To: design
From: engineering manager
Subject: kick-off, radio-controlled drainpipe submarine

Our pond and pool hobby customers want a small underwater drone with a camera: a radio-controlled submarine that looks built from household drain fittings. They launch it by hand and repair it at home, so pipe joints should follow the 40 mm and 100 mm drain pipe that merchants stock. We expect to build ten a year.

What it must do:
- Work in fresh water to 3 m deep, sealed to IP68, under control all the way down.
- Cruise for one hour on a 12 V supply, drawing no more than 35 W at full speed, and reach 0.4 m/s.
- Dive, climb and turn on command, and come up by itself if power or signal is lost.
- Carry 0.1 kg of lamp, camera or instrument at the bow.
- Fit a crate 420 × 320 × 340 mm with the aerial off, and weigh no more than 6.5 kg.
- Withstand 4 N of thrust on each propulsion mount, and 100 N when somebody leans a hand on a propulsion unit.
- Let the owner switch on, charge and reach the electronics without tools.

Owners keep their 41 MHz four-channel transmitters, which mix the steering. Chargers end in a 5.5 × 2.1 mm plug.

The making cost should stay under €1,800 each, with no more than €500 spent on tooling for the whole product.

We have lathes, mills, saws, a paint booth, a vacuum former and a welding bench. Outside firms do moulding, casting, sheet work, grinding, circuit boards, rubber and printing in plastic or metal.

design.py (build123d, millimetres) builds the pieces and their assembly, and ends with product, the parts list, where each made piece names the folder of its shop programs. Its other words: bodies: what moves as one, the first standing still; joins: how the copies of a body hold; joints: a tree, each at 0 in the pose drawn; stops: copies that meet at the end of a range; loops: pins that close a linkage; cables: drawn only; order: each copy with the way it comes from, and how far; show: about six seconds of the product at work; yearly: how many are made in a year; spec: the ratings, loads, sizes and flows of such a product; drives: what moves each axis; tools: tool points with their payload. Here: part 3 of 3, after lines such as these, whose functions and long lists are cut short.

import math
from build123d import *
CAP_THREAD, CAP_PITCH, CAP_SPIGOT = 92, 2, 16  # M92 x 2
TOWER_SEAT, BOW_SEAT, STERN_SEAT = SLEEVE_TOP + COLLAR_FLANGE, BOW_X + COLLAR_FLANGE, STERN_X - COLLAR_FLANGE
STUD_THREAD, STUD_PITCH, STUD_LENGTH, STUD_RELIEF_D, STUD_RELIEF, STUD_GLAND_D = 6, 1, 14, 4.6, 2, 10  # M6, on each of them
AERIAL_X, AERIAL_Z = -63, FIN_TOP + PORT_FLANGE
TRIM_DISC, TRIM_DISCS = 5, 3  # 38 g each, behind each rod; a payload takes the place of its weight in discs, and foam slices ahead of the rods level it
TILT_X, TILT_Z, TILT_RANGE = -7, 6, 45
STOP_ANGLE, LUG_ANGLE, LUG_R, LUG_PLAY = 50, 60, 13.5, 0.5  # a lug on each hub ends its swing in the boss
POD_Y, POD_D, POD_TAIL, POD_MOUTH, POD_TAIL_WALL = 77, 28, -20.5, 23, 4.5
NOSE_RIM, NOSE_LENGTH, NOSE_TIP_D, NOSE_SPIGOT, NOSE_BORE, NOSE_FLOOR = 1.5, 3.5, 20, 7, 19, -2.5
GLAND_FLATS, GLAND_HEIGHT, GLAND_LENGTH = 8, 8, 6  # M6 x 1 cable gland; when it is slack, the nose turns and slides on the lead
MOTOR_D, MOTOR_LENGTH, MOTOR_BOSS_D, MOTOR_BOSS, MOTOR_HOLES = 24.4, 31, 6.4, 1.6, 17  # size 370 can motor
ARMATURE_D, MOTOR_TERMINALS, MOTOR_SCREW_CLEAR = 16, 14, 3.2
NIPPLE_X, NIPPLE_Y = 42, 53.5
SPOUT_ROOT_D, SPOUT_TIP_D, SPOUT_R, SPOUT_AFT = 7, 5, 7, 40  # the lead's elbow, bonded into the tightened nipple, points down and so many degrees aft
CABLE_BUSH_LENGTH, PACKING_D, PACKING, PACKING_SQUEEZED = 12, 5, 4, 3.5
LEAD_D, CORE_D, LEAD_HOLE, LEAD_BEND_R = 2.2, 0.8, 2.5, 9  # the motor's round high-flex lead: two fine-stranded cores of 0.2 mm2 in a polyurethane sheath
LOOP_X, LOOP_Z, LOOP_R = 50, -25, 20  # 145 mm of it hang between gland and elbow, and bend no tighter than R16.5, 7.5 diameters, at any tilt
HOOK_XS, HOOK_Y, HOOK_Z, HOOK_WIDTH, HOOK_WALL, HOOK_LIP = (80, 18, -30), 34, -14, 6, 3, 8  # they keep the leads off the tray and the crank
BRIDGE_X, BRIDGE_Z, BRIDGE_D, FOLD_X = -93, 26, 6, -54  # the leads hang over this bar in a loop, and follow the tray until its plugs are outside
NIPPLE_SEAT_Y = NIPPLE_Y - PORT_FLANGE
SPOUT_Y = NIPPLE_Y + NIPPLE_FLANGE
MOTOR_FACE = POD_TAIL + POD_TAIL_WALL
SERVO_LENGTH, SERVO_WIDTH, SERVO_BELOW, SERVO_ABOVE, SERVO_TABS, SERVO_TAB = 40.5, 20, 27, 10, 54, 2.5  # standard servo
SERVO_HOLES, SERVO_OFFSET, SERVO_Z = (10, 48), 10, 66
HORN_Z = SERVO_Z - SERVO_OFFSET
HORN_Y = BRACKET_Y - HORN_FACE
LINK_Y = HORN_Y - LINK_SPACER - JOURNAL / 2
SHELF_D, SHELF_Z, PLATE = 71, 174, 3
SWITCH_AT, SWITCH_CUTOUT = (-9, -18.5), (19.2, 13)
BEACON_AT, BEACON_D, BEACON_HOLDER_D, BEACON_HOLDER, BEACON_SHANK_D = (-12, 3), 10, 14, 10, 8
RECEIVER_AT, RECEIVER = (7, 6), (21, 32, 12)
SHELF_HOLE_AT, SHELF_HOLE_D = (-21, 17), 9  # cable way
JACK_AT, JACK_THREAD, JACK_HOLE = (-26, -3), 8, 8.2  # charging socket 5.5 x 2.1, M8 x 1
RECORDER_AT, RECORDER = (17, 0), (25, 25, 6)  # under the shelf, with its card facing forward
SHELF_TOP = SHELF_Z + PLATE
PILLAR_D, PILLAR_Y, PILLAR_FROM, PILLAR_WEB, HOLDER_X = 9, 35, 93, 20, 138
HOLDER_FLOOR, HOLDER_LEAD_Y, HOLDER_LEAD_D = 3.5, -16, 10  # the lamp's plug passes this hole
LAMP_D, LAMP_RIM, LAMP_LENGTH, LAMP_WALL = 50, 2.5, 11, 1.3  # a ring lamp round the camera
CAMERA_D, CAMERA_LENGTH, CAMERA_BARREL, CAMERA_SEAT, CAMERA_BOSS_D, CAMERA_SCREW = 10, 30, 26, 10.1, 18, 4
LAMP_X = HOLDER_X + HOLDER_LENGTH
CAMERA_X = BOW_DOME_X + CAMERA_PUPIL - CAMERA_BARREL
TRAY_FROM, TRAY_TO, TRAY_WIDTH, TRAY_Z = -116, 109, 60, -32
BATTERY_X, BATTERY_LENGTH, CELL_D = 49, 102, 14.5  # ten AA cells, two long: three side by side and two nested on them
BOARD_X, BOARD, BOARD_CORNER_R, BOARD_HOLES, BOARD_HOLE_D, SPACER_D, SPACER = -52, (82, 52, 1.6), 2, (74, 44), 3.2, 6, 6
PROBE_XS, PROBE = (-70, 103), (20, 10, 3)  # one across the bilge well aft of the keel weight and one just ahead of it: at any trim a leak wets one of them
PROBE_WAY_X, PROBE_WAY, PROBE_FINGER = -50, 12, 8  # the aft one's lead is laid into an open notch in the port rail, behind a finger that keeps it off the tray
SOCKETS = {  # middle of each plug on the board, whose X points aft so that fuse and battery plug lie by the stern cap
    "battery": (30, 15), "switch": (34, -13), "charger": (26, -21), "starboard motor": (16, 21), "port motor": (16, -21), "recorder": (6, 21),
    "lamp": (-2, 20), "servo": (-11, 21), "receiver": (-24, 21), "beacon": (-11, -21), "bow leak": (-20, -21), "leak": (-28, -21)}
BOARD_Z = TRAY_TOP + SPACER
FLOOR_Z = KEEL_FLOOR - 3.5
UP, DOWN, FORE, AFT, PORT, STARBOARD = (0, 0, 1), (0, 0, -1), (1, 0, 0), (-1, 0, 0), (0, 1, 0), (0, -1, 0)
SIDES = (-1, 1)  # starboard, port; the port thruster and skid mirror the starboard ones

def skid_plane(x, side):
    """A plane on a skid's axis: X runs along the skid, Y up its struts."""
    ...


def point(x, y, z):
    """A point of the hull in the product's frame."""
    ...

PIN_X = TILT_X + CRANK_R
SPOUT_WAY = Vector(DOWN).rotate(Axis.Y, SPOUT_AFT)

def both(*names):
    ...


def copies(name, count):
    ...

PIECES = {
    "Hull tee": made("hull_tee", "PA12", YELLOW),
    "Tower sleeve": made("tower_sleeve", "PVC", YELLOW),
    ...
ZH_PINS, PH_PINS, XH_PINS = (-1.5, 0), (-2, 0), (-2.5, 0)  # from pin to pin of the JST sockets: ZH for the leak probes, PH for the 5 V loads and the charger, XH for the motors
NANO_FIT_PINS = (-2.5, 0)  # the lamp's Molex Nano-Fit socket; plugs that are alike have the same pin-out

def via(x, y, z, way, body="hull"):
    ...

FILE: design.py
def plug(name, height=6):
    """Where a lead enters its plug on the control board."""
    return via(BOARD_X - SOCKETS[name][0], -SOCKETS[name][1], BOARD_Z + BOARD[2] + height, DOWN)


def cable(diameter, colour, *through):
    return {"d": diameter, "finish": f"{colour} rubber", "through": list(through)}


def cores(diameter, colours, apart, *through, pins=None):
    """Wires that run side by side, a step apart; at a plug they fan out to its pins, in the order of the colours."""
    steps = [*[apart] * (len(through) - 1), pins or apart]
    return [cable(diameter, colour, *[[body, list(Vector(place) + Vector(step) * (n - (len(colours) - 1) / 2)), way] for (body, place, way), step in zip(through, steps)])
            for n, colour in enumerate(colours)]


def hooked(side, y, start):
    """Aft through the hooks on one flank that lie behind that X."""
    return [via(x, side * y, HOOK_Z + 2, AFT) for x in HOOK_XS if x < start]


def service_loop(name, y, height=6):
    """Aft over the bridge at that y, forward again, and down to its plug; to the plugs nearest the stern, by a further fold."""
    end = plug(name, height)
    (x, plug_y, _), top, bend = end[1], BRIDGE_Z + BRIDGE_D / 2 + 2, LEAD_BEND_R
    low = top - 2 * bend
    loop = [via(BRIDGE_X, y, top, AFT), via(BRIDGE_X - bend, y, top - bend, DOWN), via(BRIDGE_X, y, low, FORE)]
    if x < FOLD_X:
        return [*loop, via(FOLD_X, y, low, FORE), via(FOLD_X + bend, (y + plug_y) / 2, low - bend, DOWN), via(FOLD_X, plug_y, low - 2 * bend, AFT), end]
    return [*loop, via(x - bend, (y + plug_y) / 2, low - bend / 2, (1, 0, -0.5)), end]

def motor_lead(side, socket):
    """From the brushes through the nose's gland, round a hanging loop that lets the thruster tilt, and through elbow and nipple to the board."""
    # It is threaded out through nipple, elbow and gland, laid without twist, then soldered to the motor
    y, inboard, gland = side * POD_Y, (0, -side, 0), POD_MOUTH + NOSE_LENGTH
    x, mouth_y, z = Vector(NIPPLE_X, side * (SPOUT_Y + SPOUT_R), TILT_Z) + SPOUT_WAY * SPOUT_R
    way = [via(gland - GLAND_LENGTH, y, TILT_Z, FORE, "thrusters"), via(gland + GLAND_HEIGHT, y, TILT_Z, FORE, "thrusters"),
           via(LOOP_X + LOOP_R, y, LOOP_Z, DOWN), via(LOOP_X, (y + mouth_y) / 2, LOOP_Z - LOOP_R, (-1, -0.3 * side, 0)), via(LOOP_X - LOOP_R, mouth_y, LOOP_Z, UP),
           via(x, mouth_y, z, -SPOUT_WAY), via(NIPPLE_X, side * SPOUT_Y, TILT_Z, inboard), via(NIPPLE_X, side * (NIPPLE_SEAT_Y - CABLE_BUSH_LENGTH), TILT_Z, inboard),
           via(NIPPLE_X - 4, side * 30, -1, (-0.5, 0, -0.8)), *hooked(side, 42, NIPPLE_X), via(-58, side * 37, 12, (-0.5, -side * 0.2, 0.8)), *service_loop(socket, side * 32, 11)]
    wires = cores(CORE_D, ("black", "red"), (0, 0, CORE_D), *way, plug(socket, 7), pins=XH_PINS)
    for wire, up in zip(wires, SIDES):
        wire["through"].insert(0, via(MOTOR_FACE + MOTOR_LENGTH + 2, y, TILT_Z + up * MOTOR_TERMINALS / 2, (0, 0, -up), "thrusters"))
    return [*wires, cable(LEAD_D, "black", *way)]  # the cores, and the sheath round them


def hatch(name, seat, way):
    """A cap that is unscrewed by hand, to reach the switch, the lamp or the tray."""
    return {"name": f"{name} cap", "type": "screw", "on": "hull", "moves": f"{name} hatch", "at": point(*seat), "axis": way, "pitch": CAP_PITCH,
            "range": [0, 360 * CAP_SPIGOT / CAP_PITCH], "comes_out": True}


def put(names, way, travel):
    return {"put": [names] if isinstance(names, str) else names, "from": list(way), "travel": travel}


def group(name, first, *steps):
    return {"group": name, "steps": [{"put": [first]}, *steps]}


def thruster_steps(n, side, propeller):
    out, inboard, pair = (0, side, 0), (0, -side, 0), (2 * n - 1, 2 * n)
    return [
        put(f"Cable bush-{n}", out, 25), put(f"Lead packing-{n}", out, 20), put(f"Cable nipple-{n}", out, 20), put(f"Lead elbow-{n}", out, 10), put(f"Shaft bush-{n}", out, 30),
    ], [
        put(f"Shaft O-ring-{n}", out, 20), put(f"Thrust washer-{n}", out, 20), put(f"Hub shim-{n}", out, 20),
        {"group": f"motor {n}", "steps": [{"put": [f"Motor case-{n}", f"Motor rotor-{n}"]}, put(f"Propeller coupling-{n}", AFT, 20), put(f"Coupling set screw-{n}", UP, 15)]},
        group(f"nose {n}", f"Thruster nose-{n}", put(f"Nose O-ring-{n}", AFT, 12), put(f"Nose gland-{n}", FORE, 12)),
        group(f"thruster {n}", f"Thruster pod-{n}", put(f"Pod dowel-{n}", inboard, 10), put(f"Stern tube-{n}", FORE, 70), put(f"Lip seal-{n}", FORE, 55), put(f"@motor {n}", FORE, 85),
              put([f"Screw O-ring-{k}" for k in pair], AFT, 15), put([f"Motor screw-{k}" for k in pair], AFT, 20), put(f"@nose {n}", FORE, 20),
              put(f"Propeller nut-{n}", AFT, 20), put(propeller, AFT, 20),
              put(f"Thruster hub-{n}", inboard, 20), {"put": [f"Cable tie-{k}" for k in pair], "in_place": "tied"}),
        put(f"@thruster {n}", out, 30), put(f"Hub screw-{n}", DOWN, 30),
    ]


def skid_steps(n, side):
    skid = skid_plane(0, side)
    fore, aft, inward = skid.x_dir, -skid.x_dir, skid.y_dir
    discs = copies("Trim disc", n * TRIM_DISCS)[-TRIM_DISCS:]
    return [
        group(f"skid {n}", f"Skid tee-{n}", put(f"Skid tube-{n}", fore, 45), put(f"Skid elbow-{n}", fore, 45), put([f"Skid strut-{2 * n - 1}", f"Skid strut-{2 * n}"], inward, 40),
              put(f"Skid sleeve-{n}", aft, 25), {"put": [f"Elbow foam-{n}"], "in_place": "threaded"}, put(f"Tee foam-{n}", inward, 65)),
        put(f"@skid {n}", -inward, 40),
    ], [put(f"Ballast rod-{n}", aft, 250), *[put(disc, aft, 120) for disc in discs], put(f"Ballast spacer-{n}", aft, 120), put(f"Skid O-ring-{n}", aft, 20), put(f"Skid cap-{n}", aft, 25)]


(BUSHES_1, THRUSTER_1), (BUSHES_2, THRUSTER_2) = thruster_steps(1, -1, "Right propeller-1"), thruster_steps(2, 1, "Left propeller-1")
(SKID_1, BALLAST_1), (SKID_2, BALLAST_2) = skid_steps(1, -1), skid_steps(2, 1)
ORDER = [
    {"put": ["Hull tee-1"]},
    {"put": ["Lock insert-1"], "path": [[0, 0, 12], [-50, 0, 0]]},
    {"put": ["Keel weight-1"], "path": [[0, 0, 12], [-260, 0, 0]]},
    {"put": ["Leak probe-1"], "path": [[0, 0, 20], [-100, 0, 0]]}, {"put": ["Leak probe-2"], "path": [[0, 0, 20], [60, 0, 0]]},
    put("Tower sleeve-1", UP, 30), put("Access collar-1", UP, 30), put("Access collar-2", FORE, 40), put("Access collar-3", AFT, 30),
    *BUSHES_1, *BUSHES_2, put("Tilt shaft-1", STARBOARD, 135),
    group("tilt drive", "Servo deck-1", put("Servo bracket-1", UP, 20), put(both("Bracket screw"), UP, 15),
          put(["Servo case-1", "Servo horn-1"], STARBOARD, 45), put(copies("Servo washer", 4), STARBOARD, 10), put(copies("Servo screw", 4), STARBOARD, 20),
          put("Link bush-2", STARBOARD, 10), put("Tilt link-1", STARBOARD, 10), put("Link washer-2", STARBOARD, 10), put("Link screw-2", STARBOARD, 15),
          put(both("Shelf post"), UP, 20), put(both("Post screw"), DOWN, 15),
          put("Link bush-1", STARBOARD, 10), put("Tilt crank-1", STARBOARD, 15), put("Link washer-1", PORT, 10), put("Link screw-1", PORT, 15)),
    put("@tilt drive", UP, 200), put(both("Deck screw"), UP, 160), put("Crank screw-1", AFT, 140),
    *THRUSTER_1, *THRUSTER_2, *SKID_1, *SKID_2,
    group("aerial", "Aerial base-1", put("Whip-1", UP, 20), put("Whip sleeve-1", UP, 300)),  # whip and pigtail are soldered in at the bench; then the base is painted and the sleeve shrunk on
    put("Gland bush-2", UP, 15), put("Aerial O-ring-1", UP, 10), put("@aerial", UP, 20),
    group("bow lamp", "Lamp holder-1", put("Camera-1", AFT, 35), put("Camera screw-1", UP, 10), put("Lamp-1", FORE, 20), put("Lamp ring-1", FORE, 15)),
    put("@bow lamp", FORE, 60), put(both("Holder screw"), FORE, 30),
    group("shelf", "Tower shelf-1", put("Charging socket-1", UP, 20), put("Socket nut-1", DOWN, 15), put("Main switch-1", UP, 25), put("Receiver-1", UP, 20), put("Recorder-1", DOWN, 20),
          put("Beacon holder-1", UP, 20), put("Beacon-1", UP, 25)),
    put("@shelf", UP, 40), put(both("Shelf screw"), UP, 25),
    group("tray", "Tray-1", put(copies("Board spacer", 4), UP, 15), put("Control board-1", UP, 15), put(copies("Board screw", 4), UP, 25), put(copies("Board nut", 4), DOWN, 15),
          put(both("Battery stop"), UP, 15), put("Battery-1", UP, 15), {"put": ["Battery strap-1"], "in_place": "tied"}),
    put("@tray", AFT, 250), {"put": ["Thumb screw-1"], "path": [[0, 0, 16], [-50, 0, 0]]},
    group("tower hatch", "Tower cap-1", put("Tower dome-1", UP, 15), put("Cap O-ring-1", DOWN, 25)), put("@tower hatch", UP, 60),
    group("bow hatch", "Bow ring-1", put("Bow dome-1", FORE, 15), put("Cap O-ring-2", AFT, 25)), put("@bow hatch", FORE, 60),
    group("stern hatch", "Stern cap-1", put("Cap O-ring-3", FORE, 25), put("Gland bush-1", AFT, 15), put("Plug O-ring-1", AFT, 10), put("Test plug-1", AFT, 20), put("Desiccant-1", FORE, 25)),
    put("@stern hatch", AFT, 30),
    *BALLAST_1, *BALLAST_2,
]

EPOXIED = [  # the shaft lines up its two bushes while they set
    *[(piece, "Hull tee-1") for piece in ("Tower sleeve-1", "Access collar-2", "Access collar-3", "Keel weight-1", "Gland bush-2", *copies("Skid strut", 4), *both("Shaft bush", "Cable bush"))],
    ("Access collar-1", "Tower sleeve-1"), ("Gland bush-1", "Stern cap-1"), ("Beacon holder-1", "Tower shelf-1"), ("Beacon-1", "Beacon holder-1"),
    *[pair for n in (1, 2) for pair in ((f"Skid tube-{n}", f"Skid tee-{n}"), (f"Skid tube-{n}", f"Skid elbow-{n}"), (f"Skid sleeve-{n}", f"Skid tee-{n}"),
                                        (f"Skid strut-{2 * n - 1}", f"Skid elbow-{n}"), (f"Skid strut-{2 * n}", f"Skid tee-{n}"),
                                        (f"Stern tube-{n}", f"Thruster pod-{n}"), (f"Lead elbow-{n}", f"Cable nipple-{n}"))],
]
CEMENTED = [(stop, "Tray-1") for stop in both("Battery stop")]
BEDDED = [("Tower dome-1", "Tower cap-1"), ("Bow dome-1", "Bow ring-1")]  # in MS polymer sealant
SHRUNK = [("Whip sleeve-1", "Whip-1")]  # shrunk on, with a lining of hot-melt glue
TAPED = [("Receiver-1", "Tower shelf-1"), ("Recorder-1", "Tower shelf-1"), *[(probe, "Hull tee-1") for probe in both("Leak probe")], ("Desiccant-1", "Stern cap-1")]  # foam tape that peels off
LOCKED = [  # screwed, with a thread-locker that a key undoes
    ("Right propeller-1", "Propeller coupling-1"), ("Left propeller-1", "Propeller coupling-2"),
    ("Link screw-1", "Tilt crank-1"), ("Link screw-2", "Servo horn-1"), ("Crank screw-1", "Tilt crank-1"), *[(screw, "Tilt shaft-1") for screw in both("Hub screw")],
    *[(f"{screw}-{n}", f"{held}-{n}") for n in (1, 2) for screw, held in (("Propeller nut", "Propeller coupling"), ("Coupling set screw", "Propeller coupling"), ("Post screw", "Shelf post"))],
    *[(f"Motor screw-{k}", f"Motor case-{(k + 1) // 2}") for k in (1, 2, 3, 4)],
    *[(screw, "Servo bracket-1") for screw in copies("Servo screw", 4)],
    *[(screw, "Servo deck-1") for screw in both("Bracket screw")],
    *zip(both("Cable nipple"), both("Cable bush")),  # a weak grade, which keeps the elbow's direction and gives to pliers on the knurl
]

product = {
    "name": "Radio-controlled submarine",
    "yearly": 10,  # a model builder's short run
    "pieces": PIECES,
    "bodies": {
        "hull": ["Hull tee-1"],
        "thrusters": ["Tilt shaft-1", "Tilt crank-1", "Crank screw-1", "Link bush-1", "Link washer-1", "Link screw-1", *copies("Cable tie", 4), *copies("Screw O-ring", 4), *copies("Motor screw", 4),
                      *both("Thruster hub", "Hub screw", "Hub shim", "Thruster pod", "Pod dowel", "Stern tube", "Lip seal", "Thruster nose", "Nose O-ring", "Nose gland", "Motor case")],
        "horn": ["Servo horn-1", "Link bush-2", "Link washer-2", "Link screw-2"],
        "link": ["Tilt link-1"],
        "tower hatch": ["Tower cap-1", "Tower dome-1", "Cap O-ring-1"],
        "bow hatch": ["Bow ring-1", "Bow dome-1", "Cap O-ring-2"],
        "stern hatch": ["Stern cap-1", "Cap O-ring-3", "Gland bush-1", "Test plug-1", "Plug O-ring-1", "Desiccant-1"],
        "starboard rotor": ["Motor rotor-1", "Propeller coupling-1", "Coupling set screw-1", "Propeller nut-1", "Right propeller-1"],
        "port rotor": ["Motor rotor-2", "Propeller coupling-2", "Coupling set screw-2", "Propeller nut-2", "Left propeller-1"],
    },
    "joins": [
        *[[*pair, "glue"] for pair in EPOXIED + CEMENTED + BEDDED + SHRUNK + TAPED + LOCKED],
        ["Whip-1", "Aerial base-1", "solder"], ["Main switch-1", "Tower shelf-1", "snap"],
        *[[f"{piece}-{n}", f"Thruster pod-{n}", "press"] for n in (1, 2) for piece in ("Lip seal", "Pod dowel")],
        ["Lock insert-1", "Hull tee-1", "press"],  # knurled and melted in
        ["Battery strap-1", "Battery-1", "tie"], ["Battery strap-1", "Tray-1", "tie"],
        *[[f"Cable tie-{k}", f"{held}-{(k + 1) // 2}", "tie"] for k in (1, 2, 3, 4) for held in ("Thruster pod", "Thruster hub")],
    ],
    "joints": [
        {"name": "tilt servo", "type": "hinge", "on": "hull", "moves": "horn", "at": point(TILT_X, HORN_Y, HORN_Z), "axis": PORT, "range": [-TILT_RANGE, TILT_RANGE]},
        {"name": "link pin", "type": "hinge", "on": "horn", "moves": "link", "at": point(PIN_X, LINK_Y, HORN_Z), "axis": PORT},  # it swings only as far as the thrusters do
        {"name": "thruster tilt", "type": "hinge", "on": "hull", "moves": "thrusters", "at": point(TILT_X, 0, TILT_Z), "axis": PORT, "range": [-STOP_ANGLE, STOP_ANGLE]},
        {"name": "starboard propeller", "type": "hinge", "on": "thrusters", "moves": "starboard rotor", "at": point(MOTOR_FACE, -POD_Y, TILT_Z), "axis": FORE},
        {"name": "port propeller", "type": "hinge", "on": "thrusters", "moves": "port rotor", "at": point(MOTOR_FACE, POD_Y, TILT_Z), "axis": FORE},
        # Skid caps, test plug, lamp ring and thumb screw unscrew by hand too, and are listed with their bodies
        hatch("tower", (0, 0, TOWER_SEAT), UP), hatch("bow", (BOW_SEAT, 0, 0), FORE), hatch("stern", (STERN_SEAT, 0, 0), AFT),
    ],
    "stops": [{"joint": "thruster tilt", "at": end * STOP_ANGLE, "between": ["Thruster hub-1", "Hull tee-1"]} for end in SIDES],
    "loops": [{"between": ["link", "thrusters"], "at": point(PIN_X, LINK_Y, TILT_Z), "axis": PORT}],
    "drives": [
        {"joint": "tilt servo", "by": ["Servo case-1", "Servo horn-1"], "rated": 0.5, "peak": 0.9, "speed": 240},
        {"joint": "starboard propeller", "by": ["Motor case-1", "Motor rotor-1"], "rated": 0.012, "peak": 0.03, "speed": 30000},
        {"joint": "port propeller", "by": ["Motor case-2", "Motor rotor-2"], "rated": 0.012, "peak": 0.03, "speed": 30000},
    ],
    "tools": [{"on": "Lamp holder-1", "at": point(LAMP_X, 0, 0), "payload_kg": 0.1}],
    # 12 V rail: the battery, through its own protector, the 10 A fuse on the board, the main switch, which cuts every drive, and a low-voltage cut-off; 6.5 A at the peak.
    #   The cut-off needs no controller: a MOSFET drops every load 2 s after the pack falls under 10 V, so that no cell reverses or vents, and closes again over 11.4 V.
    #   Each thruster: a 5 A MOSFET bridge with dead time and a shunt, by its two-core lead. At full throttle the motor takes 1 A and gives 2.4 N at 5700 rpm; it stalls at 2.5 A.
    #   Lamp: 0.25 A, a MOSFET, by its twin lead.
    # 5 V rail: a 2 A switching regulator on the board.
    #   Servo (1.2 A stalled; its potentiometer is the tilt's feedback), receiver, recorder with the camera, and beacon: a lead each.
    # Charging: from the socket on the shelf through a 1.1 A resettable fuse; the tower cap must be off for it, so the cells' gas escapes.
    # The ATtiny1616 reads the receiver, both leak probes, the battery and both shunts, and keeps the servo within its range.
    #   It samples each shunt in the middle of the 8 kHz pulse, when the whole motor current passes it, and backs the duty off to hold 1 A.
    #   A motor that takes over 0.5 A while its back voltage (duty x volts - 4.8 ohm x amps) stays under a quarter of what it is given is jammed, at whatever throttle:
    #   after 0.5 s it stays off until its stick is centred.
    #   Both motors stop on a leak, and 0.5 s after the signal is lost; the craft then floats up. Under 11 V the lamp blinks and the thrusters stay level, to bring it home.
    # The tray draws out 110 mm with every lead plugged in, which brings all sockets outside the stern.
    # Leads are drawn up to their plugs on the board; the aerial's has a bullet connector under the fin
    "cables": [
        *motor_lead(-1, "starboard motor"),
        *motor_lead(1, "port motor"),
        *cores(2.2, ("black", "red"), (0, 5), via(BATTERY_X - BATTERY_LENGTH / 2, 0, -12, AFT), via(-30, 0, -6, (-1, 0, 0.25)), via(-68, -5, 5, (-1, -0.5, 0)), plug("battery", 16)),
        *cores(2.2, ("red", "red"), (0, 4), via(*SWITCH_AT, SHELF_TOP - 17, DOWN), via(-24, -4, 105, (-0.1, 0.2, -1)), via(-34, 9, 44, (-0.6, 0.1, -1)), via(-56, 10, 31, AFT), *service_loop("switch", 10, 9)),
        *cores(1.2, ("black", "red"), (0, 2), via(*JACK_AT, SHELF_TOP - 13, DOWN), via(-32, 10, 105, (0, 0.2, -1)), via(-33, 17, 42, (-0.6, 0.1, -1)), via(-56, 18, 31, AFT),
               *service_loop("charger", 18), pins=PH_PINS),
        *cores(1, ("black", "red", "white", "yellow", "green", "blue"), (0, 1.1), via(RECEIVER_AT[0] - RECEIVER[0] / 2, 16, SHELF_TOP + 8, AFT),
               via(SHELF_HOLE_AT[0] - 1, 16, SHELF_Z + 1, DOWN), via(-28, 7, 110, (-0.05, -0.3, -1)), via(-33, -11, 45, (-0.5, -0.1, -1)), via(-56, -12, 31, AFT), *service_loop("receiver", -12), pins=PH_PINS),
        cable(1.2, "white", via(RECEIVER_AT[0] - RECEIVER[0] / 2, 17, SHELF_TOP + 4, AFT), via(SHELF_HOLE_AT[0] + 3, 17, SHELF_Z + 1, DOWN), via(-17, 5, 130, (-0.2, -0.3, -1)),
              via(-39, -2, 60, DOWN), via(-51, 0, 38, AFT), via(AERIAL_X, 0, 48, UP), via(AERIAL_X, 0, AERIAL_Z - STUD_LENGTH + 2, UP)),
        *cores(1, ("red", "black"), (0, 2.5), via(*BEACON_AT, SHELF_Z + 2, DOWN), via(*BEACON_AT, SHELF_Z - 8, DOWN), via(-26, 22, 100, (-0.1, 0.1, -1)), via(-30, 23, 42, (-0.5, 0, -1)),
               via(-56, 23, 31, AFT), *service_loop("beacon", 23), pins=PH_PINS),
        *cores(1.2, ("brown", "red", "orange"), (0, 1.2), via(TILT_X - SERVO_WIDTH / 2, 17, SERVO_Z - 16, AFT), via(-27, 0, 38, (-0.3, -1, -0.4)), via(-50, -19, 31, AFT),
               *service_loop("servo", -19), pins=PH_PINS),
        *cores(1.4, ("white", "white"), (0, 1.1, 1.1), via(LAMP_X + LAMP_RIM - LAMP_LENGTH, HOLDER_LEAD_Y, 0, AFT), via(HOLDER_X - 6, HOLDER_LEAD_Y, 0, AFT), via(104, 14, 14, AFT),
               via(92, 0, 12, STARBOARD), via(96, -24, 0, (0, -0.5, -1)), *hooked(-1, 39, HOLDER_X), via(-55, -32, 12, (-0.5, 0.2, 0.8)), *service_loop("lamp", -28, 10), pins=NANO_FIT_PINS),
        *cores(1, ("red", "black", "yellow"), (0, 1), via(CAMERA_X + CAMERA_BARREL - CAMERA_LENGTH, 0, 0, AFT), via(112, -4, 18, (-0.5, 0, 1)), via(75, 8, 32, AFT), via(34, 8, 75, UP),
               via(RECORDER_AT[0], 6, SHELF_Z - RECORDER[2], UP)),
        *cores(1, ("red", "black"), (0, 1.5), via(RECORDER_AT[0] - 8, -6, SHELF_Z - RECORDER[2], DOWN), via(-12, -20, 118, (-1, -0.2, -1)), via(-30, -23, 42, (-0.5, 0, -1)),
               via(-56, -24, 31, AFT), *service_loop("recorder", -24), pins=PH_PINS),
        *cores(1, ("green", "green"), (1.5, 0), via(PROBE_XS[0], PROBE[0] / 2, FLOOR_Z + 1.5, PORT), via(PROBE_WAY_X - 6, 24, -40.5, (0.5, 1, 0.6)), via(PROBE_WAY_X - 2, 33, TRAY_Z - 2.5, (0, 1, 1)),
               via(PROBE_WAY_X - 2, 37, -20, UP), via(-66, 30, 20, (-0.6, -0.1, 0.8)), *service_loop("leak", 28), pins=ZH_PINS),
        *cores(1, ("green", "green"), (0.8, 0, 0.8), via(PROBE_XS[1], PROBE[0] / 2, FLOOR_Z + 1.5, PORT), via(TRAY_TO + 4, 20, TRAY_Z, UP), via(100, 37, -15, (-1, 0.3, 0.3)),
               *hooked(1, 39, HOLDER_X), via(-55, 32, 12, (-0.5, -0.2, 0.8)), *service_loop("bow leak", 26), pins=ZH_PINS),
    ],
    "order": ORDER,
    "show": [
        {"light": True, "seconds": 0.5},
        {"move": {"starboard propeller": 1080, "port propeller": -1080}, "seconds": 1.2, "steady": True},
        {"move": {"tilt servo": TILT_RANGE, "starboard propeller": 2160, "port propeller": -2160}, "seconds": 1.2, "steady": True},
        {"move": {"tilt servo": -TILT_RANGE, "starboard propeller": 3960, "port propeller": -3960}, "seconds": 2, "steady": True},
        {"move": {"tilt servo": 0, "starboard propeller": 5040, "port propeller": -2880}, "seconds": 1.2, "steady": True},
    ],
    "spec": {
        "grams": 5650,  # an estimate: the 5.7 litres that hull and skids displace, less the reserve buoyancy
        "size": [377, 288, None],
        "volts": 12, "watts": 35, "ip": 68, "run_hours": 1,  # watts at full speed, hours when cruising; tight to 3 m
        "loads": [*[{"on": pod, "newtons": 4, "way": FORE} for pod in both("Thruster pod")],  # the thrust of 2.4 N, with a margin
                  {"on": "Thruster pod-1", "newtons": 100, "way": DOWN}],  # a hand that leans on a thruster
    },
}
